We build steering and arm-joint modules for a large maker of ready-to-run model cars, boats and hobby robots, which reopens our price every year.
We need a waterproof digital position servo with metal gears, in the standard size that its chassis already take.

1. Volume is 60,000 a year. The cost aim is 11 US dollars each, complete, with 3 percent to come out each year.
2. Class 40 kg-cm: 4.4 N m at stall on 6.8 V and 1.4 N m sustained (1.4 kg on a 100 mm arm). Unloaded speed is 354 degrees a second.
3. Travel is 270 degrees, set by a pulse of 500 to 2500 microseconds.
4. Our horns fit a 25-tooth spline, 5.9 mm across and 4 mm long, held by an M3 screw. Links pull at 25 mm radius, so a stall loads the shaft sideways with 176 N.
5. The body drops into a 40.5 x 20.5 mm opening, with a lead notch 9 mm wide and 6 mm deep in the end nearer the shaft. Rubber mounts slide into four 4.3 mm holes through 2.1 mm slots. The holes lie on 49.5 x 10 mm, with the shaft 14.75 mm from the nearer pair. The seating face is 27.7 mm above the base.
6. Height from base to shaft tip is at most 50 mm, and mass at most 80 g.
7. Supply is 4.8 to 6.8 V through the usual three-way servo plug at 2.54 mm pitch. That connector bears 3.5 A lasting and 6 A in peaks.
8. Protection is IP66. Vehicles are driven through puddles and hosed down, and the shaft end stays out in the wet.
9. The works builds small geared drives. It has gear hobs in stock modules only, and assembles and solders by hand at benches.

## Design

**From the horn's pull to the motor**

The hard case is a stall at 4.4 N m with a link on a 25 mm horn. The motor must fit a body that passes a 20.5 mm opening, so the body is 20 mm wide and the can 17 mm. A brushless motor would run cooler, but its controller and sensors cost more. I buy a brushed iron-core motor and limit it to 5.7 A, because the connector bears 6 A in peaks. At that current it gives 18.4 mN m.

With 70 percent efficiency assumed for the train, the ratio must be 4.4 / (0.0184 x 0.7) = 342. The motor idles at 20,200 rpm, so the exact ratio of 342.7:1 gives 354 degrees a second. Its rated 5.8 mN m gives 0.0058 x 0.7 x 343 = 1.4 N m for lasting loads.

**Four stages folded over the motor**

The body's width holds the output wheel to about 17 mm. Three stages would need 7:1 each. A wheel of 16 mm pitch diameter would then want a 2.3 mm pinion, thinner than the pin it should run on. A planetary train in line with the output would put the motor under the shaft, where the position sensor belongs. It would also need about a dozen planets plus carriers, against eight gear pieces here.

So I use four spur meshes on three gear axes:

- The output stands at y = 10.
- A centre pin at y = -0.75 carries the first gear low and the third gear high.
- A second pin at y = -9.5 stands almost over the motor. Its gear is a bell that covers the motor pinion and lifts its own pinion to the third wheel.

**Teeth that carry 585 N**

| Mesh | Teeth | Module | Wheel face |
|---|---|---|---|
| 1 | 8:50 | 0.3 | 0.8 mm |
| 2 | 12:47 | 0.3 | 1.2 mm |
| 3 | 8:35 | 0.4 | 3 mm |
| 4 | 10:32 | 0.5 | 5 mm |

All are stock modules. The last wheel's base radius is 7.52 mm, so stall puts 4400 / 7.52 = 585 N on its teeth. The contact pressure is about 2330 MPa at stall and 1320 MPa at the rated torque. Brass would yield, so gears 1 to 3 are case-hardened 16MnCr5. The output gear carries the wet spline and is stainless 420. The motor pinion is 42CrMo4, tough enough to press onto a knurled shaft.

A hob needs room to run out. Between the output wheel and the third wheel there is only 0.4 mm, so a one-piece compound gear can't be hobbed. In gears 1 to 3, each pinion is hobbed from end to end, its teeth are turned down at one end, and that stub is pressed into a star-shaped hole in the wheel. The teeth carry the torque and the 0.02 mm press only centres.

The output gear is metal injection moulded, which forms its spline and sensor socket. It is then tapped, hobbed, hardened and ground on its journals.

**Holding the shafts in plastic**

The output runs in a 6 x 15 x 5 bearing in the top cover and a 5 x 13 x 4 bearing in the deck, 16.45 mm apart. The wheel lies nearly midway, so at stall its teeth load them with 274 and 311 N. The horn's pull acts 7 mm above the upper bearing and adds 176 x (16.45 + 7) / 16.45 = 251 N there, and 75 N at the lower one. Each in its worst direction, they see 525 and 386 N.

A 6 x 13 x 3.5 bearing in the cover would see 531 N, a fifth over its static rating of about 440 N. Makes of the larger one differ, so it is bought to a static rating of at least 550 N. The lower one has about 430 N.

The third gear puts about 760 N on the centre pin, a hardened 2.5 x 16 dowel. Bare, it would press on the nylon at about 80 MPa in the cover. A brass bush of 5 mm brings that to about 37 MPa, and one of 6.8 mm keeps the deck to about 38 MPa. A wider bush in the cover would leave too little plastic beside the upper bearing, where 0.75 mm now stands.

The bearings and pins sit in two mouldings, so the deck has a frame all round. It stands on a ledge of the middle case and seats in a matching taper in the cover. The four case screws nip it by 0.03 mm.

**A metal belt for the heat**

At the current limit the winding makes 5.7² x 0.8 = 26 W. A plastic body would keep that in. A body milled wholly from aluminium would lead it out, but at 60,000 a year it costs too much cutting. A zinc casting round the motor, of nearly 4 cm³, would add about 16 g and take the estimated 79 g past the limit of 80.

Only the middle is metal, therefore: 6063-T6, sawn from an extruded section, milled at both ends and anodised. Heat-conducting adhesive fills the 0.15 mm round the can. The covers and deck are injection moulded in PA6-GF30, with drafted walls. The screws form their own threads in the top cover, which saves four inserts.

**Keeping the hose out**

Each case seam has a moulded nitrile ring of 0.8 mm cord, squeezed to 0.65 mm. A 1 mm ring seals the shaft above its bearing, and a small ring lies under each screw head. The M3 hole is blind. A rubber grommet grips the lead's three cores in 1.3 mm holes.

**Sensing, board and wires**

A magnetic encoder would not wear, but a potentiometer is cheaper. It sits under the lower bearing, and its 320 degree track covers the 270 degrees. Its D shaft slides in the output gear and stops 0.6 mm short of the socket's floor, so it takes no thrust.

The board lies beside the motor. It chops the current at 5.7 A, which means about 3.9 A from a 6.8 V supply at stall, and lowers the limit after 2 s. The two motor wires and three sensor wires have loops of slack, so the board is soldered outside the case.

**Building it by hand**

1. Press the gears together, the bushes into deck and cover, and the lower bearing and second pin into the deck.
2. Screw the motor under the deck and bed the potentiometer.
3. Lower the first gear, slide it the last 0.5 mm sideways into place, push the centre pin through it, and add the bell.
4. Coat the motor with adhesive, lower the deck into the middle case and lay the upper ring.
5. Fit the output gear, then the third gear, whose wheel lies over the output wheel.
6. Add the upper bearing and shaft ring, then the top cover.
7. Lay the lower ring, solder and test the board, fold it in, slide the bottom cover over the grommet and drive four screws with their rings from below.

Those four screws also open the servo for service. The board comes out first, still on its wires.

**Check against the brief**

The model still lacks two things called for below, the faster motor and a value for the lowered current limit, and both must be settled before release.

- **Cost, 11 dollars:** not costed, nor is the yearly 3 percent shown; both need quotes for all pieces before release. The brushed motor, potentiometer, stock hobs, standard bearings and single extruded metal part serve it.
- **Stall 4.4 N m, sustained 1.4 N m, 354 degrees a second:** the torques are to be tested, the speed is missed. The torques come out by calculation, without margin, if the train reaches 70 percent. The speed is the motor's idle speed over the ratio, and drag in the train will lower it. The motor must be wound to idle faster by what drag takes, with the current limit raised in step; the plug's 6 A allows 5 percent. Whether drag takes less is to be tested.
- **Travel and pulse:** the gears and sensor allow 270 degrees. Control is to be tested.
- **Spline and screw:** met, with 25 teeth, 5.9 mm, 4 mm and M3. The grooves fade out over 1.1 mm at their foot, so the splined end is 5.1 mm long. At 4.9 mm they would have their full depth over only 3.8 mm.
- **176 N side load:** met at the bearings by calculation. In the worst direction the upper one sees 274 + 251 = 525 N against at least 550 N, and the lower one 311 + 75 = 386 N against about 430 N. A train better than 73 percent would overload the upper one at 5.7 A, so the current limit must then come down. The 0.75 mm of plastic between the upper bearing and the centre bush is to be tested.
- **Mounting:** met. The body is 40 x 20 mm in an opening of 40.5 x 20.5 mm, the lead's sleeve is 8 mm wide and stands out 5 mm in a notch of 9 x 6 mm, and holes (49.5 x 10 mm), shaft (14.75 mm) and seating face (27.7 mm) are as given.
- **Height:** met, 46.7 mm of at most 50 mm.
- **Mass:** estimated at 79 g, about 74.5 g for the pieces and 4.5 g for the wires. The board's components and the adhesive come on top and could use up the last gram, so it is to be weighed; any excess must come out of the middle case.
- **Supply and plug:** peaks are met at 5.7 A, but without margin if the faster motor takes the limit to 6 A. The lasting 3.5 A is exceeded for the first 2 s of a stall, by most at 4.8 V; unless the buyer allows that as a peak, the limit must drop sooner. The lowered limit must be at most 3.5 A in the motor, which keeps the supply within 3.5 A too, and is to be tested. So is running at 4.8 V. The plug has its three ways at 2.54 mm.
- **IP66:** to be tested.
- **Works:** met. All hobs are stock modules, and the soldering is done outside the case.

Some other weak spots stay open. There is no slip clutch, so a blow on the horn goes through the teeth. Nothing stops the output mechanically at the ends of travel. I must ask the buyer whether its horns and linkages yield to blows and stop the travel. The output gear's flanks have a finite life at the rated torque, to be worked out against the hours the buyer needs. Lost motion at the horn is estimated at 1.2 degrees, which the buyer has yet to judge. The moulds must be corrected at first article to bring the pin seats into position zones of 0.1 and 0.11 mm.

One hazard I don't accept. If the sensor's signal fails, a robot's arm could run on into a hand, so the controller then shorts the motor's leads. That brakes it and lets a raised arm sink slowly; with the motor merely cut off, the arm would drop. This is to be tested with each sensor wire cut in turn.

design.py (build123d, millimetres) builds the pieces and their assembly, and ends with product, the parts list, where each made piece names the folder of its shop programs. Its other words: bodies: what moves as one, the first standing still; joins: how the copies of a body hold; joints: a tree, each at 0 in the pose drawn; couples: gears, screws, belts and cables; cables: drawn only; order: each copy with the way it comes from, and how far; show: about six seconds of the product at work; in_place: wound, tied or threaded where it sits; yearly: how many are made in a year; spec: the ratings, loads, sizes and flows of such a product; drives: what moves each axis; tools: tool points with their payload; tolerances: datums, sizes and fits that matter, by piece. Part 1 of 2:

FILE: design.py
"""DS3240 MG waterproof digital servo: 40 kg-cm, 270 degrees, four metal spur stages."""

from functools import cache
from math import acos, cos, pi, prod, radians, sin, tan
from typing import NamedTuple

from build123d import *


# Case
CASE_W, CASE_L, CASE_R = 20, 40, 1.3
LOWER_JOINT, UPPER_JOINT = 7, 27.5  # heights of the two seams
DRAFT = 0.75

# Case joints and screws
BORE_W, BORE_L, BORE_R = 17.2, 37.2, 1.3  # rebates in the middle case; outside the ring's step they leave a rim of 0.5
SPIGOT_H, SPIGOT_PLAY = 1.2, 0.15
TONGUE_H, TONGUE_PLAY = 1.2, 0.06  # the top cover's tongue lies between the deck and the case's rim, on the ring
INSIDE_R = 0.4  # floors of the mouldings
SCREW_X, SCREW_Y = 7.4, 17.4
SCREW_D, SCREW_L, SCREW_THREAD_L, SCREW_HOLE, SCREW_PORT = 2, 32, 8, 2.1, 2.3
SCREW_HEAD_D, SCREW_HEAD_H = 4, 1.6

# Axes
OUTPUT_Y = 10
LAST_CENTRES, CENTRES, FIRST_CENTRES = 10.75, 8.75, 8.65
PIN_Y = OUTPUT_Y - LAST_CENTRES
SECOND_Y, MOTOR_Y = PIN_Y - CENTRES, PIN_Y - FIRST_CENTRES
TRAVEL = 270

# Top cover
TAB_Z, TAB_T, TAB_W, TAB_SPAN, TAB_R = 27.7, 3, 18.5, 54.5, 2.8
MOUNT_X, MOUNT_Y, MOUNT_D, MOUNT_SLOT = 10, 49.5, 4.3, 2.1
RIB_W, RIB_H, RIB_END, RIB_TOE, RIB_BLEND = 1.6, 2, 26.1, 0.5, 0.3
LEDGE_LOW, LEDGE_HIGH, LEDGE_CREST_Y = 36.5, 39.1, 3
HOOD_Z, HOOD_W, HOOD_FOOT_W, HOOD_R, HOOD_BLEND = 39.5, 17.7, 18.2, 1, 0.25
HOOD_FOOT_Z, HOOD_FOOT_Y, HOOD_NOSE_Y, HOOD_TAIL_Y = 35.5, -19.1, -15.9, 19.6
SLOPE_Y, SLOPE_ANGLE = 14, 28
BOSS_Z, BOSS_D, BOSS_ANGLE = 42, 16.4, 5  # steep, to wall in the upper bearing and still stand on the hood
FIELD_Y, FIELD_DEPTH, FIELD_ANGLE = -2.3, 0.3, 30
BAY_Y, BAY_D, BAY_BLEND = -3.45, 7.3, 0.5
DIMPLE_D, DIMPLE_DEPTH = 5.4, 0.1
EDGE_R = 0.2
LABEL_W, LABEL_L, LABEL_R, LABEL_T, LABEL_Y = 16, 10.8, 0.8, 0.15, -9.7
ROOM_W, ROOM_Z, OUTPUT_ROOM_D = 17.1, 35.2, 17.4  # gear chamber, wider round the output wheel
LOFT_W, LOFT_Y, LOFT_R, ROOF_Z = 15.2, (-15, OUTPUT_Y), 4, 37.9  # its narrow upper part
WEB_T = 1.2
PILOT_D, PILOT_DEPTH = 1.65, 6
SHAFT_HOLE, GLAND_D, GLAND_TOP = 6.2, 7.6, 41.4

# Deck
DECK_Z, FLOOR_Z = 21.6, 23.1
FRAME_Z, FRAME_TOP = 24.6, 29  # the frame stands on a ledge of the middle case and reaches up into the top cover
FRAME_DRAFT, FRAME_NIP = 0.5, 0.03  # it seats in the cover's taper without play, and the case screws nip its four posts
TRAY_W, WINDOW_W = 15.4, 7.6  # the output wheel runs close past the frame at three windows
TOWER_D, TOWER_H, NOSE_D = 7.4, 5.7, 3.3
PINION_ROOM_D, WHEEL_ROOM_D = 4, 15.6
HOUSING_D, HOUSING_FLOOR = 15.8, 1.4  # round the lower bearing
POCKET_WALL, POCKET_H = 1, 3
GATE_D, GATE_Y = 2.2, 16.5  # a boss for the gate keeps its scar off the frame's fitting faces

# Middle case
CRADLE_D, CRADLE_GAP = 17.3, 12.4  # heat-conducting adhesive fills the cradle round the motor
BAY_W, BAY_START_Y = 17, -1.8

# Bottom cover's underside and inside
BASE_T, BASE_CHAMFER = 1.2, 1.8
RECESS_D, RECESS_H = 4.5, 1.7
SUMP_W, SUMP_Z = 14.4, 2.4
LIP_GAP = 7  # the lip is broken beside the motor


class Teeth(NamedTuple):
    """Involute teeth; tip is the outside diameter."""

    count: int
    module: float
    shift: float
    tip: float
    backlash: float = 0

    @property
    def root(self):
        return self.module * (self.count - 2.5 + 2 * self.shift)


class Pin(NamedTuple):
    """A gear pin."""

    d: float
    length: float


class Bush(NamedTuple):
    """A brass bush for a gear pin; knurl is the diameter over its crests, seat the bore that grips it."""

    bore: float
    seat: float
    knurl: float
    length: float


# Gear train, 343 : 1, greased, in the modules of stock hobs
# At stall the last two meshes carry 585 and 230 N, with 2330 MPa at the pitch point; at the rated torque 1320 MPa.
PRESSURE_ANGLE, BACKLASH, LAST_BACKLASH = 20, 0.05, 0.03
MOTOR_PINION, FIRST_WHEEL = Teeth(8, 0.3, 0.65, 3.3), Teeth(50, 0.3, -0.8, 15.12, BACKLASH)
FIRST_PINION, SECOND_WHEEL = Teeth(12, 0.3, 0.7, 4.55), Teeth(47, 0.3, -1, 14.1, BACKLASH)
SECOND_PINION, THIRD_WHEEL = Teeth(8, 0.4, 0.65, 4.4), Teeth(35, 0.4, -0.2, 14.64, BACKLASH)
THIRD_PINION, OUTPUT_WHEEL = Teeth(10, 0.5, 0.7, 6.57), Teeth(32, 0.5, -0.16, 16.8, LAST_BACKLASH)
FIRST_FACE, SECOND_FACE, THIRD_FACE, OUTPUT_FACE = 0.8, 1.2, 3, 5
FIRST_STUB, SECOND_STUB, THIRD_STUB = 3.9, 3.5, 5.5  # pinion teeth turned down to key into the wheels
STUB_PRESS, STUB_LEAD = 0.02, 0.15  # the press only centres the wheel; stub and star hole are both chamfered
FIRST_PILOT, SECOND_PILOT, THIRD_PILOT = 3.5, 2.9, 4.7  # drills; the star holes clear the pinions' root fillets
BELL_D, BELL_BORE, BELL_ROOF = 10.4, 8, 2.2
CENTRE_PIN, SECOND_PIN = Pin(2.5, 16), Pin(1.5, 12)
FIRST_BORE, SECOND_BORE, THIRD_BORE = 2.55, 1.55, 2.54  # the pinions' running bores, with room for the quench and for what the wheel's press closes
SECOND_SEAT = 1.49  # the deck's tower grips the second pin lightly; blind seats trap it
DECK_BUSH, CENTRE_BUSH, SECOND_BUSH = Bush(2.51, 6.8, 6.86, 1.9), Bush(2.51, 5, 5.06, 2.9), Bush(1.55, 4, 4.04, 2.9)
FLOAT, END_PLAY = 0.05, 0.15  # under each gear, and over each stack
GEAR_GAP, BUSH_PROUD = 0.45, 0.25  # teeth that pass over each other stay 0.2 apart with all end play taken up
LEAD_IN = 0.3
BEARING_BAND, BUSH_BAND, PIN_BAND = [-0.055, 0.055], [-0.05, 0.04], [-0.02, 0.045]  # of the moulded seats
NEAR_ZONE, FAR_ZONE = 0.1, 0.11  # their positions, at the centre pin and at the motor's end
BORE_BAND = [0, 0.035]  # of the two drilled pinions, after hardening
KEY_BAND = [-0.025, 0.04]  # of the potentiometer's socket, on its round and across its flat

# Output gear
SPLINE_TEETH, SPLINE_D, SPLINE_ROOT, SPLINE_LAND = 25, 5.9, 5.2, 0.26  # 25T servo horn spline
SPLINE_L, SPLINE_TOP, SPLINE_CHAMFER = 4, 46.7, 0.25
RUN_OUT_Z, RUN_OUT_ANGLE = 41.6, 20  # the grooves fade out on a cone, which leads the shaft ring onto the journal
HORN_THREAD, HORN_THREAD_L, HORN_HOLE_L = 3, 6, 8  # M3 horn screw; blind, so no water passes
HORN_COUNTERSINK, HORN_R = 3.6, 25  # the usual horn's radius gives the side load at stall
COLLAR_D, COLLAR_R, JOURNAL_PLAY = 6.5, 0.5, 0.005
NECK_D, HOLLOW_D, HOLLOW_H = 6, 11.6, 2.6  # the neck stands on the lower bearing; the wheel is cored from below
KEY_DEPTH, KEY_PLAY = 3.2, 0.05  # the potentiometer's D shaft slides in this socket, 0.6 short of its floor, so it takes no thrust
RELIEF_H = 0.2


class Bearing(NamedTuple):
    """Miniature ball bearing; land is the width of each ring's face, seat the bore that grips it."""

    bore: float
    outside: float
    width: float
    land: float
    seat: float


# At stall, with the horn's pull in the worst direction, they take 525 and 386 N; their static ratings are at least 550 and about 430 N.
UPPER, LOWER = Bearing(6, 15, 5, 1, 14.97), Bearing(5, 13, 4, 0.9, 12.96)  # open 696 and 695

# Heights in the gear chamber
FIRST_Z = DECK_Z + DECK_BUSH.length + FLOAT
SECOND_Z = FIRST_Z + FIRST_FACE + GEAR_GAP
OUTPUT_Z = SECOND_Z + SECOND_FACE + GEAR_GAP
THIRD_Z = OUTPUT_Z + OUTPUT_FACE + GEAR_GAP - FLOAT
GEAR_TOP = THIRD_Z + THIRD_FACE
BELL_H = THIRD_Z - GEAR_GAP - SECOND_Z
SECOND_PINION_Z = SECOND_Z + BELL_H - BELL_ROOF
FIRST_PINION_L, SECOND_PINION_L, THIRD_PINION_L = OUTPUT_Z - FLOAT - FIRST_Z, ROOM_Z - END_PLAY - SECOND_PINION_Z, GEAR_TOP - OUTPUT_Z
CENTRE_BUSH_Z = GEAR_TOP + END_PLAY
SECOND_PIN_Z = ROOM_Z + SECOND_BUSH.length - RELIEF_H - SECOND_PIN.length
PAD_Z = DECK_Z + DECK_BUSH.length - BUSH_PROUD
LOWER_Z, UPPER_Z = PAD_Z - LOWER.width, ROOM_Z
JOURNAL_Z = LOWER_Z + 2 * FLOAT
NOSE_Z = SECOND_Z + BUSH_PROUD
POT_Z = LOWER_Z - HOUSING_FLOOR

# Motor and potentiometer
MOTOR_D, MOTOR_L, MOTOR_BOSS_D, MOTOR_BOSS_H, MOTOR_SHAFT_D = 17, 19, 5, 1.2, 1.5
MOTOR_SCREW_X, MOTOR_SCREW_D, MOTOR_SCREW_L, MOTOR_SCREW_HOLE, MOTOR_THREAD_L = 5.5, 1.6, 4, 1.8, 3.2
MOTOR_TAG_X, MOTOR_TAG_H, MOTOR_SEAT = 5.8, 1.2, 5.02
MOTOR_END_D, KNURL_D = 1, 1.05  # the shaft's end is stepped down, which leaves its pinion a sound rim and a shoulder
MOTOR_PINION_Z, MOTOR_PINION_L = DECK_Z + MOTOR_BOSS_H + RELIEF_H, 1.8
MOTOR_TORQUE, MOTOR_RPM, EFFICIENCY = 0.0184, 20200, 0.7  # N m at the 5.7 A limit; idle at 6.8 V; of the whole train
POT_W, POT_H, POT_BUSH_D, POT_BUSH_H = 10, 5.5, 5, 1.2
POT_SHAFT_D, POT_SHAFT_L, POT_FLAT = 3, 4.1, 0.9  # the flat lies so far from the axis
POT_SLIT_W, POT_SLIT_L = 0.5, 3.8
POT_SPRING, POT_BEAD_L = 0.07, 0.8  # a bead on each half of the slit end springs against the socket and takes up the play
POT_TAG_PITCH, POT_TAG_L, POT_TAG_DROP = 2.5, 1.5, 4.9
SEAT_PLAY = 0.1

# Board
BOARD_Z, BOARD_T, BOARD_PLAY, BOARD_START_Y = LOWER_JOINT + SPIGOT_H, 1, 0.15, -3.4
BOARD_REBATE = SPIGOT_H + BOARD_T + RELIEF_H  # a thick board can't hold the cover off its ring
LEAD_PADS = [(x, 12.5) for x in (-2.5, 0, 2.5)]  # signal, supply, ground
MOTOR_PADS = [(x, 1.4) for x in (-MOTOR_TAG_X, MOTOR_TAG_X)]
POT_PADS = [(x, 16.6) for x in (-1.7, 0, 1.7)]  # ground, wiper, reference
POWER_HOLE, POT_HOLE = 1, 0.6

# Seals
CASE_CORD, SCREW_CORD, SHAFT_CORD = 0.8, 0.6, 1  # each squeezed by 19 to 20 %
GROOVE_W, GROOVE_H = 0.9, 0.65
SCREW_GROOVE_D, SCREW_GROOVE_H = 3.35, 0.48

# Lead
WIRE_D, LEAD_Z = 1.5, 5.4
GRIP_D = 1.3  # the grommet's holes squeeze each core
NECK_W, NECK_H, NECK_SQUEEZE = 6.4, 3.2, 0.15  # grommet
FLANGE_W, FLANGE_T, FLANGE_H, SLEEVE_END_Y = 8, 1.2, 4.8, 25
PLUG_W, PLUG_T, PLUG_L, PLUG_PITCH = 7.9, 2.6, 14, 2.54  # JR servo plug
PLUG_PLACE = Location((-2.7, 61.5, 2.7), (-139, -2, -65))
TIE_BORE, TIE_WIRE = 7.8, 1.2
TIE_PLACE = Location((-3.7, 39.9, 27), (38, -25, 0))
# Middle of the flat lead, from the grommet through the tied hank to the plug
HANK = [(-1.6, 33.5, 5.4), (-3.5, 39.3, 6.5), (-5.1, 43.1, 9), (-6.3, 44.6, 14), (-4.9, 42.7, 21), (-3.7, 39.5, 27),
        (-5.3, 36.3, 34), (-8, 34, 41), (-9.9, 26.9, 48), (-10.1, 19.3, 51), (-8.7, 17.1, 48), (-6.7, 23.8, 41.5),
        (-4.5, 34.5, 33), (-3.1, 39.1, 26), (-0.4, 39.8, 19), (2.7, 39.9, 12), (4.2, 45.7, 7), (2.4, 48.9, 10),
        (-0.5, 45.4, 18), (-2.9, 41.2, 27), (-5.2, 38.6, 35), (-8.2, 36.1, 42.5), (-11, 26.8, 50.5), (-11.4, 18.4, 53),
        (-9.7, 15, 48.5), (-7.4, 22.6, 40), (-5.1, 34.3, 31.5), (-4.4, 40.7, 25), (-3.2, 47.6, 18)]
HANK_ACROSS = (0.8, 0.35, 0.5)

STANDING = (Align.CENTER, Align.CENTER, Align.MIN)
HANGING = (Align.CENTER, Align.CENTER, Align.MAX)
TOP_BUSHES = [(PIN_Y, CENTRE_BUSH_Z, CENTRE_BUSH), (SECOND_Y, ROOM_Z, SECOND_BUSH)]
SCREWS = [(x, y) for y in (-SCREW_Y, SCREW_Y) for x in (-SCREW_X, SCREW_X)]


def level(z):
    return Plane.XY.offset(z)


def stadium(width):
    """Outline with round ends about the two ends of the gear train."""
    with BuildSketch() as outline:
        SlotCenterToCenter(2 * OUTPUT_Y, width, rotation=90)
    return outline.sketch


def rebate(grow):
    """Outline parallel to the middle case's rebates, grow outside them."""
    with BuildSketch() as outline:
        RectangleRounded(BORE_W + 2 * grow, BORE_L + 2 * grow, BORE_R + grow)
    return outline.sketch


def frame():
    """Outline of the deck's frame at its foot; it tapers to the gear chamber's width."""
    return rebate((ROOM_W - BORE_W) / 2 + (FRAME_TOP - FRAME_Z) * tan(radians(FRAME_DRAFT)))


def pot_key(spring=0, grow=0):
    """Section of the potentiometer's D shaft, its flat toward +x; at the beads, flat and back each stand out by spring."""
    with BuildSketch() as key:
        if spring:
            with Locations((-spring / 2, 0)):
                SlotCenterToCenter(spring, POT_SHAFT_D)
        else:
            Circle(POT_SHAFT_D / 2 + grow)
        with Locations((POT_FLAT + spring + grow, 0)):
            Rectangle(POT_SHAFT_D, POT_SHAFT_D, align=(Align.MIN, Align.CENTER), mode=Mode.SUBTRACT)
    return key.sketch


def corner_notches(d):
    """Room of diameter d round each case screw, open toward its corner."""
    with BuildSketch() as notches, GridLocations(2 * SCREW_X + d, 2 * SCREW_Y + d, 2, 2):
        RectangleRounded(2 * d, 2 * d, d / 2)
    return notches.sketch


def flank(teeth, tip):
    """Radius and half angle of a tooth, from the foot of its involute to the tip diameter."""
    pitch, pressure = teeth.module * teeth.count / 2, radians(PRESSURE_ANGLE)
    base = pitch * cos(pressure)
    half = (teeth.module * (pi / 2 + 2 * teeth.shift * tan(pressure)) - teeth.backlash) / (2 * pitch)
    foot = max(base, teeth.root / 2)
    radii = [foot + (tip / 2 - foot) * (k / 5) ** 1.5 for k in range(6)]
    return [(r, half + tan(pressure) - pressure - tan(acos(base / r)) + acos(base / r)) for r in radii]


def gear_outline(teeth, tip=None):
    """A toothed face with one tooth on +x."""
    side, root, step = flank(teeth, tip or teeth.tip), teeth.root / 2, 2 * pi / teeth.count
    foot, top = side[0], side[-1]
    with BuildSketch() as outline:
        with BuildLine():
            for k in range(teeth.count):
                def at(r, a):
                    return r * cos(k * step + a), r * sin(k * step + a)

                for way in (-1, 1):
                    Spline([at(r, way * a) for r, a in side])
                    if foot[0] > root:
                        Line(at(root, way * foot[1]), at(foot[0], way * foot[1]))
                ThreePointArc(at(top[0], -top[1]), at(top[0], 0), at(*top))
                ThreePointArc(at(root, foot[1]), at(root, step / 2), at(root, step - foot[1]))
        make_face()
    return outline.sketch


def spline_corners():
    """Straight-sided serrations with one tooth on +x."""
    step, land = 2 * pi / SPLINE_TEETH, SPLINE_LAND / SPLINE_D
    tooth = [(SPLINE_D / 2, -land), (SPLINE_D / 2, land), (SPLINE_ROOT / 2, step / 2 - land / 4), (SPLINE_ROOT / 2, step / 2 + land / 4)]
    return [(r * cos(k * step + a), r * sin(k * step + a)) for k in range(SPLINE_TEETH) for r, a in tooth]


def meshed(wheel, turn, toward, pinion):
    """The turn at which a pinion meshes with a wheel that stands at turn; toward is the way from wheel to pinion."""
    return (toward + 180 + ((toward - turn) * wheel.count - 180) / pinion.count) % (360 / pinion.count)


@cache
def top_skin():
    """The top cover's outside, as one solid."""
    half, fall = CASE_L / 2, tan(radians(SLOPE_ANGLE))
    with BuildPart() as hood:
        with BuildSketch(level(HOOD_FOOT_Z)), Locations((0, (HOOD_FOOT_Y + HOOD_TAIL_Y) / 2)):
            RectangleRounded(HOOD_FOOT_W, HOOD_TAIL_Y - HOOD_FOOT_Y, HOOD_R)
        with BuildSketch(level(HOOD_Z)), Locations((0, (HOOD_NOSE_Y + HOOD_TAIL_Y - EDGE_R) / 2)):
            RectangleRounded(HOOD_W, HOOD_TAIL_Y - EDGE_R - HOOD_NOSE_Y, HOOD_R)
        loft(ruled=True)
        split(bisect_by=Plane((0, SLOPE_Y, HOOD_Z), z_dir=(0, fall, 1)), keep=Keep.BOTTOM)
        with BuildSketch(level(HOOD_Z)) as field:  # sunken label field with its round bay and a bevelled step
            with Locations((0, FIELD_Y)):
                Rectangle(CASE_W, half, align=(Align.CENTER, Align.MAX))
            with Locations((0, BAY_Y)):
                Circle(BAY_D / 2)
            fillet([v for v in field.vertices() if abs(v.X) < BAY_D and abs(v.Y - FIELD_Y) < FLOAT], BAY_BLEND)
        extrude(amount=-FIELD_DEPTH, taper=FIELD_ANGLE, mode=Mode.SUBTRACT)
        flanks = [face for face in hood.faces() if face.bounding_box().min.Z < HOOD_FOOT_Z + FLOAT]
        fillet([e for face in flanks for e in face.edges() if e.bounding_box().min.Z > HOOD_FOOT_Z + FLOAT and e.length > 2 * FIELD_DEPTH], HOOD_BLEND)
        with Locations((0, BAY_Y, HOOD_Z - FIELD_DEPTH)):
            Cylinder(DIMPLE_D / 2, DIMPLE_DEPTH, align=HANGING, mode=Mode.SUBTRACT)
        cone = BOSS_Z - LEDGE_LOW + FIELD_DEPTH
        with Locations((0, OUTPUT_Y, BOSS_Z)):
            Cone(BOSS_D / 2 + cone * tan(radians(BOSS_ANGLE)), BOSS_D / 2, cone, align=HANGING)
        fillet(hood.edges().group_by(Axis.Z)[-1], EDGE_R)
    with BuildPart() as tabs:
        with BuildSketch(level(TAB_Z)):
            RectangleRounded(TAB_W, TAB_SPAN, TAB_R)
        extrude(amount=TAB_T)
        fillet(tabs.edges().group_by(Axis.Z)[-1], EDGE_R)
        with BuildSketch(level(TAB_Z)):  # four open holes
            with GridLocations(MOUNT_X, MOUNT_Y, 2, 2):
                Circle(MOUNT_D / 2)
            with GridLocations(MOUNT_X, TAB_SPAN, 2, 2):
                Rectangle(MOUNT_SLOT, TAB_SPAN - MOUNT_Y)
        extrude(amount=TAB_T, mode=Mode.SUBTRACT)
        with BuildSketch(Plane.YZ):  # a rib on each tab
            top = TAB_Z + TAB_T
            side = [(RIB_END, top), (RIB_END - EDGE_R, top + RIB_TOE), (half - EDGE_R, top + RIB_H)]
            Polygon(*side, *[(-y, z) for y, z in side[::-1]], align=None)
        extrude(amount=RIB_W / 2, both=True)
        fillet([e for e in tabs.edges(Select.LAST) if e.center().Z > top + FLOAT and abs(e.center().Y) > half], RIB_BLEND)
    with BuildPart() as skin:
        with BuildSketch(level(TAB_Z)):
            RectangleRounded(CASE_W, CASE_L, CASE_R)
        extrude(amount=HOOD_Z - TAB_Z, taper=DRAFT)
        with BuildSketch(Plane.YZ):  # the ledge climbs in an arc and falls again behind the boss
            with BuildLine():
                crest, tail = (LEDGE_CREST_Y, LEDGE_HIGH), (half, LEDGE_HIGH - (half - SLOPE_Y) * fall)
                TangentArc(crest, (-half, LEDGE_LOW), tangent=(-1, 0))
                Polyline((-half, LEDGE_LOW), (-half - 1, TAB_Z), (half + 1, TAB_Z), tail, (SLOPE_Y, LEDGE_HIGH), crest)
            make_face()
        extrude(amount=CASE_W, both=True, mode=Mode.INTERSECT)
        fillet([e for e in skin.edges() if e.bounding_box().min.Z > HOOD_FOOT_Z and e.bounding_box().size.X < CASE_W - CASE_R], EDGE_R)
        with BuildSketch(level(UPPER_JOINT)):
            RectangleRounded(CASE_W, CASE_L, CASE_R)
        extrude(amount=TAB_Z - UPPER_JOINT)
        with BuildSketch(level(UPPER_JOINT)):
            add(rebate(GROOVE_W - TONGUE_PLAY / 2))
        extrude(amount=-TONGUE_H, taper=FRAME_DRAFT)
        add([hood.part, tabs.part])
    return skin.part


def make_top_cover():
    with BuildPart() as upper_room:
        with BuildSketch(level(ROOM_Z)), Locations((0, sum(LOFT_Y) / 2)):
            RectangleRounded(LOFT_W, LOFT_Y[1] - LOFT_Y[0], LOFT_R)
        extrude(amount=ROOF_Z - ROOM_Z, taper=DRAFT)
        fillet(upper_room.edges().group_by(Axis.Z)[-1], INSIDE_R)
        with BuildSketch(level(ROOM_Z)):  # bosses for the bearing and the bushes, tied by a web
            with Locations((0, OUTPUT_Y)):
                Circle(UPPER.seat / 2 + WEB_T)
                Rectangle(WEB_T, OUTPUT_Y - SECOND_Y, align=(Align.CENTER, Align.MAX))
            for y, _, size in TOP_BUSHES:
                with Locations((0, y)):
                    Circle(size.seat / 2 + WEB_T)
            with Locations((0, PIN_Y)):
                Rectangle(CASE_W, WEB_T)
        extrude(amount=ROOF_Z - ROOM_Z, mode=Mode.SUBTRACT)
    with BuildPart() as cover:
        add(top_skin())
        extrude(level(FRAME_Z) * frame(), FRAME_TOP - FRAME_Z, taper=FRAME_DRAFT, mode=Mode.SUBTRACT)
        extrude(level(FRAME_TOP) * stadium(ROOM_W), ROOM_Z - FRAME_TOP, taper=FRAME_DRAFT, mode=Mode.SUBTRACT)
        with BuildSketch(level(UPPER_JOINT - TONGUE_H)), Locations((0, OUTPUT_Y)):
            Circle(OUTPUT_ROOM_D / 2)
        extrude(amount=ROOM_Z - UPPER_JOINT + TONGUE_H, taper=FRAME_DRAFT, mode=Mode.SUBTRACT)
        add(upper_room.part, mode=Mode.SUBTRACT)
        with BuildSketch(Plane.XZ.offset(-OUTPUT_Y)):  # bearing seat, relief, ring gland with its lead-in, and shaft hole
            seat, relief, shoulder = UPPER.seat / 2, UPPER.outside / 2 - UPPER.land, UPPER_Z + UPPER.width + RELIEF_H / 2
            mouth = shoulder + RELIEF_H / 2
            Polygon((0, ROOM_Z), (seat + LEAD_IN, ROOM_Z), (seat, ROOM_Z + LEAD_IN), (seat, shoulder), (relief, shoulder), (relief, mouth),
                    (GLAND_D / 2 + RELIEF_H, mouth), (GLAND_D / 2, mouth + RELIEF_H), (GLAND_D / 2, GLAND_TOP),
                    (SHAFT_HOLE / 2, GLAND_TOP), (SHAFT_HOLE / 2, BOSS_Z), (0, BOSS_Z), align=None)
        revolve(axis=Axis((0, OUTPUT_Y, 0), (0, 0, 1)), mode=Mode.SUBTRACT)
        for y, z, size in TOP_BUSHES:  # seats of the bushes
            with Locations((0, y, ROOM_Z)):
                Cylinder(size.seat / 2, z + size.length - ROOM_Z, align=STANDING, mode=Mode.SUBTRACT)
                Cone(size.seat / 2 + LEAD_IN / 2, size.seat / 2, LEAD_IN / 2, align=STANDING, mode=Mode.SUBTRACT)
        with Locations([(x, y, FRAME_TOP) for x, y in SCREWS]):
            Cylinder(PILOT_D / 2, PILOT_DEPTH, align=STANDING, mode=Mode.SUBTRACT)
            Cone(SCREW_HOLE / 2, PILOT_D / 2, LEAD_IN, align=STANDING, mode=Mode.SUBTRACT)
    return cover.part


def pinion_room(grow=0):
    """Seat of the motor's boss and the room over it, from the deck's underside."""
    with BuildPart() as room, Locations((0, MOTOR_Y, DECK_Z)):
        Cylinder(MOTOR_SEAT / 2 + grow, FLOOR_Z - DECK_Z, align=STANDING)
        with Locations((0, 0, FLOOR_Z - DECK_Z)):
            Cone(MOTOR_SEAT / 2 + grow, PINION_ROOM_D / 2 + grow, NOSE_Z - FLOOR_Z, align=STANDING)
    return room.part


def make_deck():
    top, thrust_z, wheel_floor = FRAME_TOP + FRAME_NIP, SECOND_PINION_Z - FLOAT, OUTPUT_Z - BUSH_PROUD
    with BuildPart() as deck:
        extrude(level(FRAME_Z) * frame(), top - FRAME_Z, taper=FRAME_DRAFT)
        chamfer(deck.edges().group_by(Axis.Z)[-1], LEAD_IN)
        extrude(level(FRAME_Z) * corner_notches(SCREW_PORT), top - FRAME_Z, mode=Mode.SUBTRACT)
        extrude(level(FRAME_Z) * stadium(BORE_W - SPIGOT_PLAY), DECK_Z - FRAME_Z, taper=FRAME_DRAFT)
        extrude(level(top) * stadium(TRAY_W), FLOOR_Z - top, taper=FRAME_DRAFT, mode=Mode.SUBTRACT)
        fillet(deck.edges().filter_by_position(Axis.Z, FLOOR_Z - FLOAT, FLOOR_Z + FLOAT), INSIDE_R)
        with Locations((0, PIN_Y, PAD_Z)):  # room for the first wheel
            Cylinder(WHEEL_ROOM_D / 2, top - PAD_Z, align=STANDING, mode=Mode.SUBTRACT)
        with BuildSketch(level(wheel_floor)), Locations((0, OUTPUT_Y)):  # room for the output wheel, over the case ring's backing
            Circle(OUTPUT_ROOM_D / 2)
            Rectangle(CASE_W, WINDOW_W)
            Rectangle(WINDOW_W, CASE_W / 2, align=(Align.CENTER, Align.MIN))
        extrude(amount=top - wheel_floor, mode=Mode.SUBTRACT)
        with BuildSketch(level(FLOOR_Z)):  # tower over the motor pinion, open toward the first wheel
            with Locations((0, SECOND_Y)):
                Circle(TOWER_D / 2)
            with Locations((0, PIN_Y)):
                Circle(WHEEL_ROOM_D / 2, mode=Mode.SUBTRACT)
        extrude(amount=TOWER_H, taper=DRAFT)
        with Locations((0, SECOND_Y, NOSE_Z)):
            Cone(NOSE_D / 2, NOSE_D / 2 - FLOAT, thrust_z - NOSE_Z, align=STANDING)
        with BuildSketch(level(PAD_Z)):  # a low pad ties the lower bearing's seat to the centre pin's
            with Locations((0, OUTPUT_Y)):
                Circle(LOWER.seat / 2 + POCKET_WALL / 2)
            with Locations((0, PIN_Y)):
                Circle(DECK_BUSH.seat / 2 + WEB_T)
        extrude(amount=FLOOR_Z - PAD_Z)
        with BuildSketch(level(DECK_Z)):  # ledge under the bush and the centre pin, beside the motor
            with Locations((0, PIN_Y)):
                Circle(DECK_BUSH.seat / 2 + WEB_T)
            with Locations((0, MOTOR_Y)):
                Circle(CRADLE_D / 2, mode=Mode.SUBTRACT)
        extrude(amount=-WEB_T)
        with BuildSketch(level(DECK_Z)), Locations((0, OUTPUT_Y)):  # housing of the lower bearing
            Circle(HOUSING_D / 2)
        extrude(amount=POT_Z - DECK_Z, taper=DRAFT)
        with BuildSketch(level(POT_Z)), Locations((0, OUTPUT_Y)):  # pocket for the potentiometer
            RectangleRounded(POT_W + SEAT_PLAY + 2 * POCKET_WALL, POT_W + SEAT_PLAY + 2 * POCKET_WALL, 2 * POCKET_WALL)
            with Locations((0, GATE_Y - OUTPUT_Y)):
                Circle(GATE_D / 2)
            RectangleRounded(POT_W + SEAT_PLAY, POT_W + SEAT_PLAY, POCKET_WALL, mode=Mode.SUBTRACT)
        extrude(amount=-POCKET_H)
        chamfer(deck.faces().sort_by(Axis.Z)[0].inner_wires()[0].edges(), LEAD_IN)
        with BuildSketch(Plane.XZ.offset(-OUTPUT_Y)):  # bearing seat, shoulder for the outer ring, and hole for the potentiometer's bush
            seat, relief, hole = LOWER.seat / 2, LOWER.outside / 2 - LOWER.land, (POT_BUSH_D + SEAT_PLAY) / 2
            Polygon((0, PAD_Z), (seat + LEAD_IN, PAD_Z), (seat, PAD_Z - LEAD_IN), (seat, LOWER_Z), (relief, LOWER_Z),
                    (relief, LOWER_Z - RELIEF_H), (hole, LOWER_Z - RELIEF_H), (hole, POT_Z), (0, POT_Z), align=None)
        revolve(axis=Axis((0, OUTPUT_Y, 0), (0, 0, 1)), mode=Mode.SUBTRACT)
        add(pinion_room(), mode=Mode.SUBTRACT)
        with Locations((0, MOTOR_Y, DECK_Z)):
            Cone(MOTOR_SEAT / 2 + LEAD_IN, MOTOR_SEAT / 2, LEAD_IN, align=STANDING, mode=Mode.SUBTRACT)
            with GridLocations(2 * MOTOR_SCREW_X, 0, 2, 1):
                Cylinder(MOTOR_SCREW_HOLE / 2, FLOOR_Z - DECK_Z, align=STANDING, mode=Mode.SUBTRACT)
        with Locations((0, PIN_Y, PAD_Z)):
            Cylinder(DECK_BUSH.seat / 2, PAD_Z - DECK_Z, align=HANGING, mode=Mode.SUBTRACT)
            Cone(DECK_BUSH.seat / 2, DECK_BUSH.seat / 2 + LEAD_IN / 2, LEAD_IN / 2, align=HANGING, mode=Mode.SUBTRACT)
        with Locations((0, SECOND_Y, thrust_z)):
            CounterSinkHole(SECOND_SEAT / 2, SECOND_SEAT / 2 + LEAD_IN / 2, thrust_z - SECOND_PIN_Z, 90)
    return deck.part


def case_void():
    """The hollow of the extruded section: motor cradle, electronics bay and four open screw ports."""
    with BuildSketch() as void:
        add(stadium(BAY_W))
        with Locations((0, BAY_START_Y)):
            Rectangle(CASE_W, CASE_L, align=(Align.CENTER, Align.MAX), mode=Mode.SUBTRACT)
            Rectangle(CRADLE_GAP, CRADLE_GAP, align=(Align.CENTER, Align.MAX))
        with Locations((0, MOTOR_Y)):
            Circle(CRADLE_D / 2)
        for x, y in SCREWS:
            inward = Vector(-x, (OUTPUT_Y if y > 0 else MOTOR_Y) - y).normalized()
            SlotCenterPoint(Vector(x, y) + inward * SCREW_PORT, (x, y), SCREW_PORT)
        fillet([v for v in void.vertices() if abs(v.Y) < CRADLE_GAP / 2], 0.4)
    return void.sketch


def make_middle_case():
    height = UPPER_JOINT - LOWER_JOINT
    with BuildPart() as case:
        with BuildSketch():
            RectangleRounded(CASE_W, CASE_L, CASE_R)
            add(case_void(), mode=Mode.SUBTRACT)
        extrude(amount=height)
        for z, way, depth, step in ((0, 1, BOARD_REBATE, GROOVE_H), (height, -1, UPPER_JOINT - FRAME_Z, TONGUE_H + GROOVE_H)):
            extrude(level(z) * rebate(0), way * depth, mode=Mode.SUBTRACT)
            extrude(level(z) * rebate(GROOVE_W), way * step, mode=Mode.SUBTRACT)
        with BuildSketch(level(height)):  # room for the deck's tray
            add(stadium(BORE_W))
        extrude(amount=DECK_Z - RELIEF_H - UPPER_JOINT, mode=Mode.SUBTRACT)
    return case.part


@cache
def bottom_skin():
    """The bottom cover's outside, as one solid."""
    with BuildPart() as skin:
        with BuildSketch(level(LOWER_JOINT)):
            RectangleRounded(CASE_W, CASE_L, CASE_R)
        extrude(amount=-LOWER_JOINT, taper=DRAFT)
        for plane, span in ((Plane.XZ, CASE_W), (Plane.YZ, CASE_L)):  # bevels round the base
            with BuildSketch(plane), GridLocations(span, 0, 2, 1):
                RegularPolygon(BASE_CHAMFER, 4)
            extrude(amount=CASE_L, both=True, mode=Mode.SUBTRACT)
        extrude(corner_notches(RECESS_D), RECESS_H, mode=Mode.SUBTRACT)  # the screw heads lie in open corners
        with Locations([(x, y, RECESS_H) for x, y in SCREWS]):
            Cylinder(SCREW_GROOVE_D / 2, SCREW_GROOVE_H, align=STANDING, mode=Mode.SUBTRACT)
    return skin.part


def make_bottom_cover():
    with BuildPart() as cover:
        add(bottom_skin())
        with BuildSketch(level(LOWER_JOINT)):  # lip that enters the middle case and carries the board
            add(rebate(-SPIGOT_PLAY / 2))
            with Locations((0, MOTOR_Y)):
                Rectangle(CASE_W, LIP_GAP, mode=Mode.SUBTRACT)
        extrude(amount=SPIGOT_H, taper=DRAFT)
        extrude(level(LOWER_JOINT) * corner_notches(SCREW_PORT), SPIGOT_H, mode=Mode.SUBTRACT)
        with BuildSketch(level(BOARD_Z)):
            add(stadium(TRAY_W))
            with Locations((0, MOTOR_Y)):
                Circle(CRADLE_D / 2 + FLOAT)
            with Locations((0, BORE_L / 2 - FLOAT)):  # seat of the grommet's inner flange
                Rectangle(FLANGE_W + 4 * SEAT_PLAY, FLANGE_W / 2, align=(Align.CENTER, Align.MAX))
        extrude(amount=SUMP_Z - BOARD_Z, taper=DRAFT, mode=Mode.SUBTRACT)
        with BuildSketch(level(SUMP_Z)):
            add(stadium(SUMP_W))
        extrude(amount=BASE_T - SUMP_Z, taper=3 * DRAFT, mode=Mode.SUBTRACT)
        fillet(cover.edges(Select.LAST).group_by(Axis.Z)[0], INSIDE_R)
        with Locations((0, CASE_L / 2, LOWER_JOINT)):
            Box(FLANGE_W + 4 * SEAT_PLAY, FLANGE_W / 2, SPIGOT_H, align=STANDING, mode=Mode.SUBTRACT)
        with BuildSketch(Plane.XZ.offset(-CASE_L / 2)), Locations((0, LOWER_JOINT)):  # notch for the grommet's neck
            Trapezoid(NECK_W, NECK_H, 90 - 3 * DRAFT, rotation=180, align=(Align.CENTER, Align.MIN))
        extrude(amount=FLANGE_W / 2, mode=Mode.SUBTRACT)
        with Locations([(x, y, RECESS_H) for x, y in SCREWS]):
            Cylinder(SCREW_HOLE / 2, BOARD_Z, align=STANDING, mode=Mode.SUBTRACT)
    return cover.part


def lead_section():
    with BuildSketch() as section:
        with GridLocations(WIRE_D, 0, 3, 1):
            Circle(GRIP_D / 2)
        Rectangle(2 * WIRE_D, WIRE_D / 4)  # takes the webs between the cores
    return section.sketch


def make_grommet():
    """About the lead's axis y, with the case's end face at y = 0."""
    wall, top = (CASE_L - BORE_L) / 2 + FLOAT + SEAT_PLAY, LOWER_JOINT - LEAD_Z
    with BuildPart() as grommet:
        with BuildSketch(Plane.XZ):
            Rectangle(NECK_W + 2 * NECK_SQUEEZE, NECK_H + 2 * NECK_SQUEEZE)
        extrude(amount=wall)
        with BuildSketch(Plane.XZ.offset(wall)), Locations((0, (SUMP_Z + BOARD_Z) / 2 - LEAD_Z)):
            RectangleRounded(FLANGE_W, BOARD_Z - SUMP_Z, FLANGE_T / 2)
        extrude(amount=FLANGE_T)
        with BuildSketch(Plane.XZ):
            RectangleRounded(FLANGE_W, FLANGE_H, FLANGE_T)
        extrude(amount=-FLANGE_T)
        with BuildSketch(Plane.XZ.offset(-FLANGE_T)):
            RectangleRounded(NECK_W + 2 * NECK_SQUEEZE, 2 * (top + NECK_SQUEEZE), FLANGE_T)
        extrude(amount=CASE_L / 2 + FLANGE_T - SLEEVE_END_Y, taper=2 * DRAFT)
        extrude(Plane.XZ * lead_section(), SLEEVE_END_Y, both=True, mode=Mode.SUBTRACT)
    return grommet.part


def make_gasket():
    """Round cord, moulded to the case's outline so that it keeps to its step at the screws."""
    with BuildSketch() as way:
        RectangleRounded(BORE_W + GROOVE_W, BORE_L + GROOVE_W, BORE_R + GROOVE_W / 2)
    with BuildPart() as gasket:
        with BuildSketch(Plane(way.wire() @ 0, z_dir=way.wire() % 0)):
            Circle(CASE_CORD / 2)
        sweep(path=way.wire())
    return gasket.part


def make_label():
    with BuildPart() as label:
        with BuildSketch():
            RectangleRounded(LABEL_W, LABEL_L, LABEL_R)
        extrude(amount=LABEL_T)
    return label.part


def pinion(teeth, length, stub, stub_l, bore, nose):
    """A pinion whose teeth are turned down over stub_l, from z = 0, to key into a wheel; nose is the chamfer of its free end."""
    key, tip = (stub + STUB_PRESS) / 2, teeth.tip / 2
    with BuildPart() as part:
        extrude(gear_outline(teeth), length)
        with BuildSketch(Plane.XZ):
            Polygon((key - STUB_LEAD, 0), (tip + nose, 0), (tip + nose, stub_l), (key, stub_l), (key, STUB_LEAD), align=None)
            Polygon((tip - nose, length), (tip + nose, length - 2 * nose), (tip + nose, length), align=None)
        revolve(axis=Axis.Z, mode=Mode.SUBTRACT)
        Hole(bore / 2)
    return part.part


def star_hole(mate, stub, pilot, height):
    """The hole for a pinion's stub, with a countersink where that enters, at the top."""
    with BuildPart() as hole:
        extrude(gear_outline(mate, stub), height)
        Cylinder(pilot / 2, height, align=STANDING)
        with Locations((0, 0, height)):
            Cone(pilot / 2 - STUB_LEAD, pilot / 2 + STUB_LEAD, 2 * STUB_LEAD, align=HANGING)
    return hole.part


def wheel(teeth, face, mate, stub, pilot):
    """A flat wheel with a star-shaped hole for its pinion."""
    with BuildPart() as part:
        extrude(gear_outline(teeth), face)
        add(star_hole(mate, stub, pilot, face), mode=Mode.SUBTRACT)
    return part.part


def make_motor_pinion():
    with BuildPart() as part:
        extrude(gear_outline(MOTOR_PINION), MOTOR_PINION_L)
        Hole(MOTOR_END_D / 2)
        Cone(MOTOR_END_D / 2 + STUB_LEAD, MOTOR_END_D / 2, STUB_LEAD, align=STANDING, mode=Mode.SUBTRACT)
    return part.part


def make_first_pinion():
    return pinion(FIRST_PINION, FIRST_PINION_L, FIRST_STUB, FIRST_FACE, FIRST_BORE, LEAD_IN)


def make_second_pinion():
    return pinion(SECOND_PINION, SECOND_PINION_L, SECOND_STUB, BELL_ROOF, SECOND_BORE, LEAD_IN)


def make_third_pinion():
    return pinion(THIRD_PINION, THIRD_PINION_L, THIRD_STUB, THIRD_FACE, THIRD_BORE, STUB_LEAD)


def make_first_wheel():
    return wheel(FIRST_WHEEL, FIRST_FACE, FIRST_PINION, FIRST_STUB, FIRST_PILOT)


def make_second_wheel():
    """A bell that covers the deck's tower and lifts its pinion to the third wheel."""
    with BuildPart() as part:
        Cylinder(BELL_D / 2, BELL_H, align=STANDING)
        chamfer(part.edges().group_by(Axis.Z)[-1], LEAD_IN)
        extrude(gear_outline(SECOND_WHEEL), SECOND_FACE)
        Cylinder(BELL_BORE / 2, BELL_H - BELL_ROOF, align=STANDING, mode=Mode.SUBTRACT)
        add(star_hole(SECOND_PINION, SECOND_STUB, SECOND_PILOT, BELL_H), mode=Mode.SUBTRACT)
    return part.part


def make_third_wheel():
    return wheel(THIRD_WHEEL, THIRD_FACE, THIRD_PINION, THIRD_STUB, THIRD_PILOT)


def output_body(rim, stock=0, taper=0):
    """The output gear up to its spline, without teeth; the moulded blank has stock and taper on its journals."""
    end, seat, collar, run_out = [z - OUTPUT_Z for z in (JOURNAL_Z, PAD_Z, UPPER_Z, RUN_OUT_Z)]
    lower, upper = [(size.bore - JOURNAL_PLAY) / 2 for size in (LOWER, UPPER)]
    slope, core = tan(radians(RUN_OUT_ANGLE)), SPLINE_ROOT / 2 - FLOAT
    with BuildPart() as body:
        with BuildSketch(Plane.XZ) as section:
            Polygon((0, end), (lower - LEAD_IN, end), (lower + stock, end + LEAD_IN + stock), (lower + stock + taper, seat), (NECK_D / 2, seat),
                    (NECK_D / 2 + taper, HOLLOW_H), (HOLLOW_D / 2 - taper, HOLLOW_H), (HOLLOW_D / 2, 0), (rim, 0), (rim - taper, OUTPUT_FACE),
                    (COLLAR_D / 2 + taper, OUTPUT_FACE), (COLLAR_D / 2, collar), (upper + stock + taper, collar), (upper + stock, run_out - stock / slope),
                    (core, run_out + (upper - core) / slope), (0, run_out + (upper - core) / slope), align=None)
            fillet([v for v in section.vertices() if FLOAT < v.Y < OUTPUT_FACE + FLOAT and v.X < rim - WEB_T], COLLAR_R)
        revolve(axis=Axis.Z)
        extrude(level(end) * pot_key(grow=KEY_PLAY / 2), KEY_DEPTH, mode=Mode.SUBTRACT)
        extrude(level(end) * pot_key(grow=LEAD_IN), 1.5 * LEAD_IN, taper=45, mode=Mode.SUBTRACT)
    return body.part


def make_output_gear():
    top, run_out, tip = SPLINE_TOP - OUTPUT_Z, RUN_OUT_Z - OUTPUT_Z, SPLINE_D / 2
    with BuildPart() as gear:
        with BuildSketch():
            add(gear_outline(OUTPUT_WHEEL))
            Circle(HOLLOW_D / 2 + LEAD_IN, mode=Mode.SUBTRACT)
        extrude(amount=OUTPUT_FACE)
        add(output_body(OUTPUT_WHEEL.root / 2 - FLOAT))
        with BuildSketch(level(run_out)):
            Polygon(*spline_corners(), align=None)
        extrude(amount=top - run_out)
        with BuildSketch(Plane.XZ):
            Polygon((tip - SPLINE_CHAMFER, top), (tip + SPLINE_CHAMFER, top - 2 * SPLINE_CHAMFER), (tip + SPLINE_CHAMFER, top), align=None)
        revolve(axis=Axis.Z, mode=Mode.SUBTRACT)
        with Locations((0, 0, top)):
            CounterSinkHole(HORN_THREAD / 2, HORN_COUNTERSINK / 2, HORN_THREAD_L, 90)
            Hole((HORN_THREAD - 0.5) / 2, HORN_HOLE_L)
    return gear.part


def bush(size):
    """The pin enters at the top."""
    with BuildPart() as part:
        Cylinder(size.knurl / 2, size.length, align=STANDING)
        chamfer(part.edges().filter_by(GeomType.CIRCLE), LEAD_IN / 2)
        with Locations((0, 0, size.length)):
            CounterSinkHole(size.bore / 2, size.bore / 2 + RELIEF_H, counter_sink_angle=90)
    return part.part


def make_deck_bush():
    return bush(DECK_BUSH)


def make_centre_bush():
    return bush(CENTRE_BUSH)


def make_second_bush():
    return bush(SECOND_BUSH)


def board_outline():
    with BuildSketch() as outline:
        RectangleRounded(BORE_W - 2 * BOARD_PLAY, BORE_L - 2 * BOARD_PLAY, BORE_R)
        with Locations((0, BOARD_START_Y)):
            Rectangle(CASE_W, CASE_L, align=(Align.CENTER, Align.MAX), mode=Mode.SUBTRACT)
        with Locations((0, MOTOR_Y)):
            Circle(MOTOR_D / 2 + 3 * BOARD_PLAY, mode=Mode.SUBTRACT)
        add(corner_notches(SCREW_PORT), mode=Mode.SUBTRACT)
    return outline.sketch


def make_board():
    with BuildPart() as board:
        extrude(board_outline(), BOARD_T, dir=(0, 0, 1))
        with Locations(LEAD_PADS + MOTOR_PADS):
            Hole(POWER_HOLE / 2)
        with Locations(POT_PADS):
            Hole(POT_HOLE / 2)
    return board.part


# Bought parts


def make_motor_can():
    with BuildPart() as can:
        Cylinder(MOTOR_D / 2, MOTOR_L, align=HANGING)
        fillet(can.edges().filter_by(GeomType.CIRCLE), 0.5)
        Cylinder(MOTOR_BOSS_D / 2, MOTOR_BOSS_H, align=STANDING)
        with Locations((0, 0, -MOTOR_L)):
            Cone(MOTOR_BOSS_D / 2 - LEAD_IN, MOTOR_BOSS_D / 2, MOTOR_TAG_H, align=HANGING)
            with GridLocations(2 * MOTOR_TAG_X, 0, 2, 1):
                Box(0.4, 1.6, MOTOR_TAG_H, align=HANGING)
        with GridLocations(2 * MOTOR_SCREW_X, 0, 2, 1):
            Hole(MOTOR_SCREW_D / 2, MOTOR_THREAD_L)
        Hole((MOTOR_SHAFT_D + FLOAT) / 2, MOTOR_L)
    return can.part


def make_motor_shaft():
    with BuildPart() as shaft, Locations((0, 0, MOTOR_PINION_Z - DECK_Z)):
        Cylinder(MOTOR_SHAFT_D / 2, MOTOR_L - FLOAT + MOTOR_PINION_Z - DECK_Z, align=HANGING)
        Cylinder(KNURL_D / 2, MOTOR_PINION_L, align=STANDING)
        chamfer(shaft.edges().group_by(Axis.Z)[-1], STUB_LEAD)
    return shaft.part


def make_pot_body():
    with BuildPart() as body:
        with BuildSketch():
            RectangleRounded(POT_W, POT_W, POCKET_WALL)
        extrude(amount=-POT_H)
        Cylinder(POT_BUSH_D / 2, POT_BUSH_H, align=STANDING)
        with Locations((0, -(POT_W + POT_TAG_L) / 2, -POT_TAG_DROP)), GridLocations(POT_TAG_PITCH, 0, 3, 1):
            Box(0.9, POT_TAG_L, 0.3)
        Hole((POT_SHAFT_D + FLOAT) / 2, POT_H / 2)
    return body.part


def make_pot_shaft():
    with BuildPart() as shaft:
        extrude(level(POT_SHAFT_L) * pot_key(POT_SPRING), -POT_BEAD_L)
        chamfer(shaft.edges().group_by(Axis.Z)[-1], RELIEF_H)
        extrude(level(POT_BUSH_H) * pot_key(), POT_SHAFT_L - POT_BEAD_L - POT_BUSH_H)
        with Locations((0, 0, POT_BUSH_H)):
            Cylinder(POT_SHAFT_D / 2, POT_BUSH_H + POT_H / 2 - RELIEF_H, align=HANGING)
        with Locations((0, 0, POT_SHAFT_L)):
            Box(POT_SLIT_W, POT_W, POT_SLIT_L, align=HANGING, mode=Mode.SUBTRACT)
    return shaft.part


def make_inner_ring(size):
    with BuildPart() as ring:
        Cylinder(size.bore / 2 + size.land, size.width, align=STANDING)
        Hole(size.bore / 2)
    return ring.part


def make_outer_ring(size):
    with BuildPart() as ring:
        Cylinder(size.outside / 2, size.width, align=STANDING)
        Hole(size.outside / 2 - size.land)
        with Locations((0, 0, RELIEF_H)):
            Cylinder(size.outside / 2 - size.land, size.width - 2 * RELIEF_H, align=STANDING)
        Hole(size.bore / 2 + size.land + FLOAT / 2)
    return ring.part


def make_pin(size):
    with BuildPart() as pin:
        Cylinder(size.d / 2, size.length, align=STANDING)
        chamfer(pin.edges().filter_by(GeomType.CIRCLE), LEAD_IN / 2)
    return pin.part

def make_screw(d, length, head_d, head_h):
    """Pan head with a cross recess."""
    with BuildPart() as screw:
        Cylinder(d / 2, length, align=HANGING)
        chamfer(screw.edges().group_by(Axis.Z)[0], d / 8)
        Cylinder(head_d / 2, head_h, align=STANDING)
        fillet(screw.edges().group_by(Axis.Z)[-1], head_h / 2)
        for plane in (Plane.XZ, Plane.YZ):
            with BuildSketch(plane):
                Polygon((-d / 2, head_h), (-d / 8, head_h / 4), (d / 8, head_h / 4), (d / 2, head_h), align=None)
            extrude(amount=d / 8, both=True, mode=Mode.SUBTRACT)
    return screw.part


def make_o_ring(bore, cord):
    with BuildPart() as ring:
        Torus((bore + cord) / 2, cord / 2)
    return ring.part


def make_plug():
    """Mouth at z = 0, wires entering at z = -PLUG_L."""
    with BuildPart() as plug:
        Box(PLUG_W, PLUG_T, PLUG_L, align=HANGING)
        chamfer(plug.edges().filter_by(Axis.Z).group_by(Axis.Y)[0], LEAD_IN)
        with GridLocations(PLUG_PITCH, 0, 3, 1):
            Box(1, 1, PLUG_L / 2.5, align=HANGING, mode=Mode.SUBTRACT)
            with Locations((0, 0, -PLUG_L)):
                Box(1.9, 1.9, PLUG_L / 3, align=STANDING, mode=Mode.SUBTRACT)
            with Locations((0, PLUG_T / 2, -PLUG_L / 3)):  # latch windows
                Box(1.6, 0.8, 2.4, mode=Mode.SUBTRACT)
    return plug.part


def make_tie():
    with BuildPart() as tie:
        with BuildSketch(Plane.XZ), Locations(((TIE_BORE + TIE_WIRE) / 2, 0)):
            SlotOverall(2 * TIE_WIRE, TIE_WIRE, rotation=90)
        revolve(axis=Axis.Z)
    return tie.part


def wire(d, colour, *points):
    return {"d": d, "finish": f"{colour} plastic", "through": [["case", list(p), list(way)] for p, way in points]}


def lead_wire(k, colour):
    """One core of the flat lead, from its pad to its socket in the plug; k is -1, 0 or 1."""
    x, socket = k * WIRE_D, [(PLUG_PLACE * Pos(k * PLUG_PITCH, 0, z - PLUG_L)).position for z in (0, PLUG_L / 3)]
    middle = [Vector(0, SLEEVE_END_Y, LEAD_Z), *map(Vector, HANK), (PLUG_PLACE * Pos(0, 0, -PLUG_L)).position]
    hank = []
    for before, here, after in zip(middle, middle[1:], middle[2:]):
        way = ((here - before).normalized() + (after - here).normalized()).normalized()
        across = Vector(HANK_ACROSS) - way * way.dot(Vector(HANK_ACROSS))
        hank.append((here + across.normalized() * x, way))
    into = (socket[1] - socket[0]).normalized()
    return wire(WIRE_D, colour, ((*LEAD_PADS[k + 1], BOARD_Z), (0, 0.4, -1)), ((x, BORE_L / 2 - FLANGE_T - LEAD_IN, LEAD_Z), (0, 1, 0)),
                ((x, SLEEVE_END_Y, LEAD_Z), (0, 1, 0)), *hank, (socket[0], into), (socket[1], into))


def motor_wire(k, colour):
    """From its tag in a loop under the board to the pad across, so that the board folds out of the case."""
    side, (x, y) = 2 * k - 1, MOTOR_PADS[1 - k]
    low = DECK_Z - MOTOR_L - MOTOR_TAG_H / 2
    return wire(1.2, colour, ((-x, MOTOR_Y + 0.8, low), (0, 1, 0)), ((-x, 6, low), (0, 1, 0)), ((0, 11.5, low + 1.4 * k), (-side, 0, 0.15)),
                ((x, 5.6, 4), (0, -1, 0.1)), ((x, y, BOARD_Z), (0, 0, 1)))


def pot_wire(k, colour):
    """A loop of slack round the potentiometer, so that the board is soldered and changed outside the case."""
    (x, y), tip, z = POT_PADS[k], OUTPUT_Y - POT_W / 2 - POT_TAG_L, POT_Z - POT_TAG_DROP
    tag, side, rise = (k - 1) * POT_TAG_PITCH, 1 if k else -1, 1 if k == 1 else 0
    flank_x = side * (BAY_W / 2 - 1)
    return wire(0.8, colour, ((tag, tip, z), (0, -1, 0)), (((tag + flank_x) / 2, tip - abs(flank_x - tag) / 2, z + rise / 2), (side, 0, 0)),
                ((flank_x, tip, z + rise), (0, 1, 0)), ((flank_x, OUTPUT_Y, z + rise), (0, 1, 0)),
                ((side * 4.8, OUTPUT_Y + 5.9, z - 0.5 + 1.3 * rise), (-side, 0.6, -0.2)), ((x, y, BOARD_Z + BOARD_T), (0, 0, -1)))


if __name__ == "__main__":
    gasket, screw_ring = make_gasket(), make_o_ring(SCREW_D, SCREW_CORD)
    case_screw = make_screw(SCREW_D, SCREW_L, SCREW_HEAD_D, SCREW_HEAD_H)
    motor_screw = make_screw(MOTOR_SCREW_D, MOTOR_SCREW_L, 3.2, 1.3)
    second_turn = meshed(THIRD_WHEEL, 0, -90, SECOND_PINION)
    first_turn = meshed(SECOND_WHEEL, second_turn, 90, FIRST_PINION)
    motor_turn = meshed(FIRST_WHEEL, first_turn, -90, MOTOR_PINION)
    assembly = Compound(children=[
        Location((0, 0, LOWER_JOINT)) * make_middle_case(),  # Middle case-1
        Location() * make_top_cover(),  # Top cover-1
        Location() * make_bottom_cover(),  # Bottom cover-1
        Location() * make_deck(),  # Deck-1
        Location((0, LABEL_Y, HOOD_Z - FIELD_DEPTH)) * make_label(),  # Label-1
        Location((0, MOTOR_Y, DECK_Z)) * make_motor_can(),  # Motor-1
        Location((0, MOTOR_Y, DECK_Z)) * make_motor_shaft(),  # Motor shaft-1
        *[Location((x, MOTOR_Y, FLOOR_Z)) * motor_screw for x in (-MOTOR_SCREW_X, MOTOR_SCREW_X)],  # Motor screw
        Location((0, MOTOR_Y, MOTOR_PINION_Z), motor_turn) * make_motor_pinion(),  # Motor pinion-1
        Location((0, PIN_Y, FIRST_Z), first_turn) * make_first_wheel(),  # First wheel-1
        Location((0, PIN_Y, FIRST_Z), first_turn) * make_first_pinion(),  # First pinion-1
        Location((0, SECOND_Y, SECOND_Z), second_turn) * make_second_wheel(),  # Second wheel-1
        Location((0, SECOND_Y, SECOND_PINION_Z), second_turn) * make_second_pinion(),  # Second pinion-1
        Location((0, PIN_Y, GEAR_TOP), (180, 0, 0)) * make_third_wheel(),  # Third wheel-1
        Location((0, PIN_Y, GEAR_TOP), (180, 0, 0)) * make_third_pinion(),  # Third pinion-1
        Location((0, OUTPUT_Y, OUTPUT_Z), 90) * make_output_gear(),  # Output gear-1
        Location((0, PIN_Y, DECK_Z)) * make_pin(CENTRE_PIN),  # Centre pin-1
        Location((0, SECOND_Y, SECOND_PIN_Z)) * make_pin(SECOND_PIN),  # Second pin-1
        Location((0, PIN_Y, DECK_Z)) * make_deck_bush(),  # Deck bush-1
        Location((0, PIN_Y, CENTRE_BUSH_Z + CENTRE_BUSH.length), (180, 0, 0)) * make_centre_bush(),  # Centre bush-1
        Location((0, SECOND_Y, ROOM_Z + SECOND_BUSH.length), (180, 0, 0)) * make_second_bush(),  # Second bush-1
        Location((0, OUTPUT_Y, UPPER_Z)) * make_inner_ring(UPPER),  # Upper bearing inner ring-1
        Location((0, OUTPUT_Y, UPPER_Z)) * make_outer_ring(UPPER),  # Upper bearing outer ring-1
        Location((0, OUTPUT_Y, LOWER_Z)) * make_inner_ring(LOWER),  # Lower bearing inner ring-1
        Location((0, OUTPUT_Y, LOWER_Z)) * make_outer_ring(LOWER),  # Lower bearing outer ring-1
        Location((0, OUTPUT_Y, POT_Z)) * make_pot_body(),  # Potentiometer-1
        Location((0, OUTPUT_Y, POT_Z), 90) * make_pot_shaft(),  # Potentiometer shaft-1
        Location((0, 0, BOARD_Z)) * make_board(),  # Control board-1
        Location((0, OUTPUT_Y, GLAND_TOP - SHAFT_CORD / 2 - FLOAT)) * make_o_ring((GLAND_D + UPPER.bore) / 2 - SHAFT_CORD, SHAFT_CORD),  # Shaft ring-1
        *[Location((0, 0, z)) * gasket for z in (LOWER_JOINT + GROOVE_H / 2, UPPER_JOINT - TONGUE_H - GROOVE_H / 2)],  # Case ring
        *[Location((x, y, RECESS_H + SCREW_GROOVE_H / 2)) * screw_ring for x, y in SCREWS],  # Screw ring
        *[Location((x, y, RECESS_H), (180, 0, 0)) * case_screw for x, y in SCREWS],  # Case screw
        Location((0, CASE_L / 2, LEAD_Z)) * make_grommet(),  # Grommet-1
        PLUG_PLACE * make_plug(),  # Plug-1
        TIE_PLACE * make_tie(),  # Lead tie-1
    ])

UP, DOWN = [0, 0, 1], [0, 0, -1]
MESHES = [(OUTPUT_WHEEL, THIRD_PINION), (THIRD_WHEEL, SECOND_PINION), (SECOND_WHEEL, FIRST_PINION), (FIRST_WHEEL, MOTOR_PINION)]
RATIOS = [big.count / small.count for big, small in MESHES]
STALL = round(MOTOR_TORQUE * EFFICIENCY * prod(RATIOS), 1)  # 4.4 N m
SPEED = round(6 * MOTOR_RPM / prod(RATIOS))  # 354 degrees a second
DECK_SEAT_Z, TOP_SEAT_Z = (DECK_Z + FLOOR_Z) / 2, (ROOM_Z + ROOF_Z) / 2  # where the seats are gauged
HOUSING = {"material": "PA6-GF30", "finish": "black plastic"}
GEAR = {"material": "case-hardening steel 16MnCr5", "finish": "steel"}
BRASS = {"material": "brass C360", "finish": "brass"}
MOTOR = {"bought": "brushed iron-core DC motor 17 x 19, shaft 1.5 with a knurled end 1, 6.8 V, rated 1.8 A and 5.8 mN m, 20200 rpm idle, 0.8 ohm", "material": "steel", "finish": "zinc steel"}
POT = {"bought": "servo potentiometer 10 mm, 5k linear over 320 deg, no end stops, slit D shaft 3", "material": "PBT-GF30", "finish": "black plastic"}
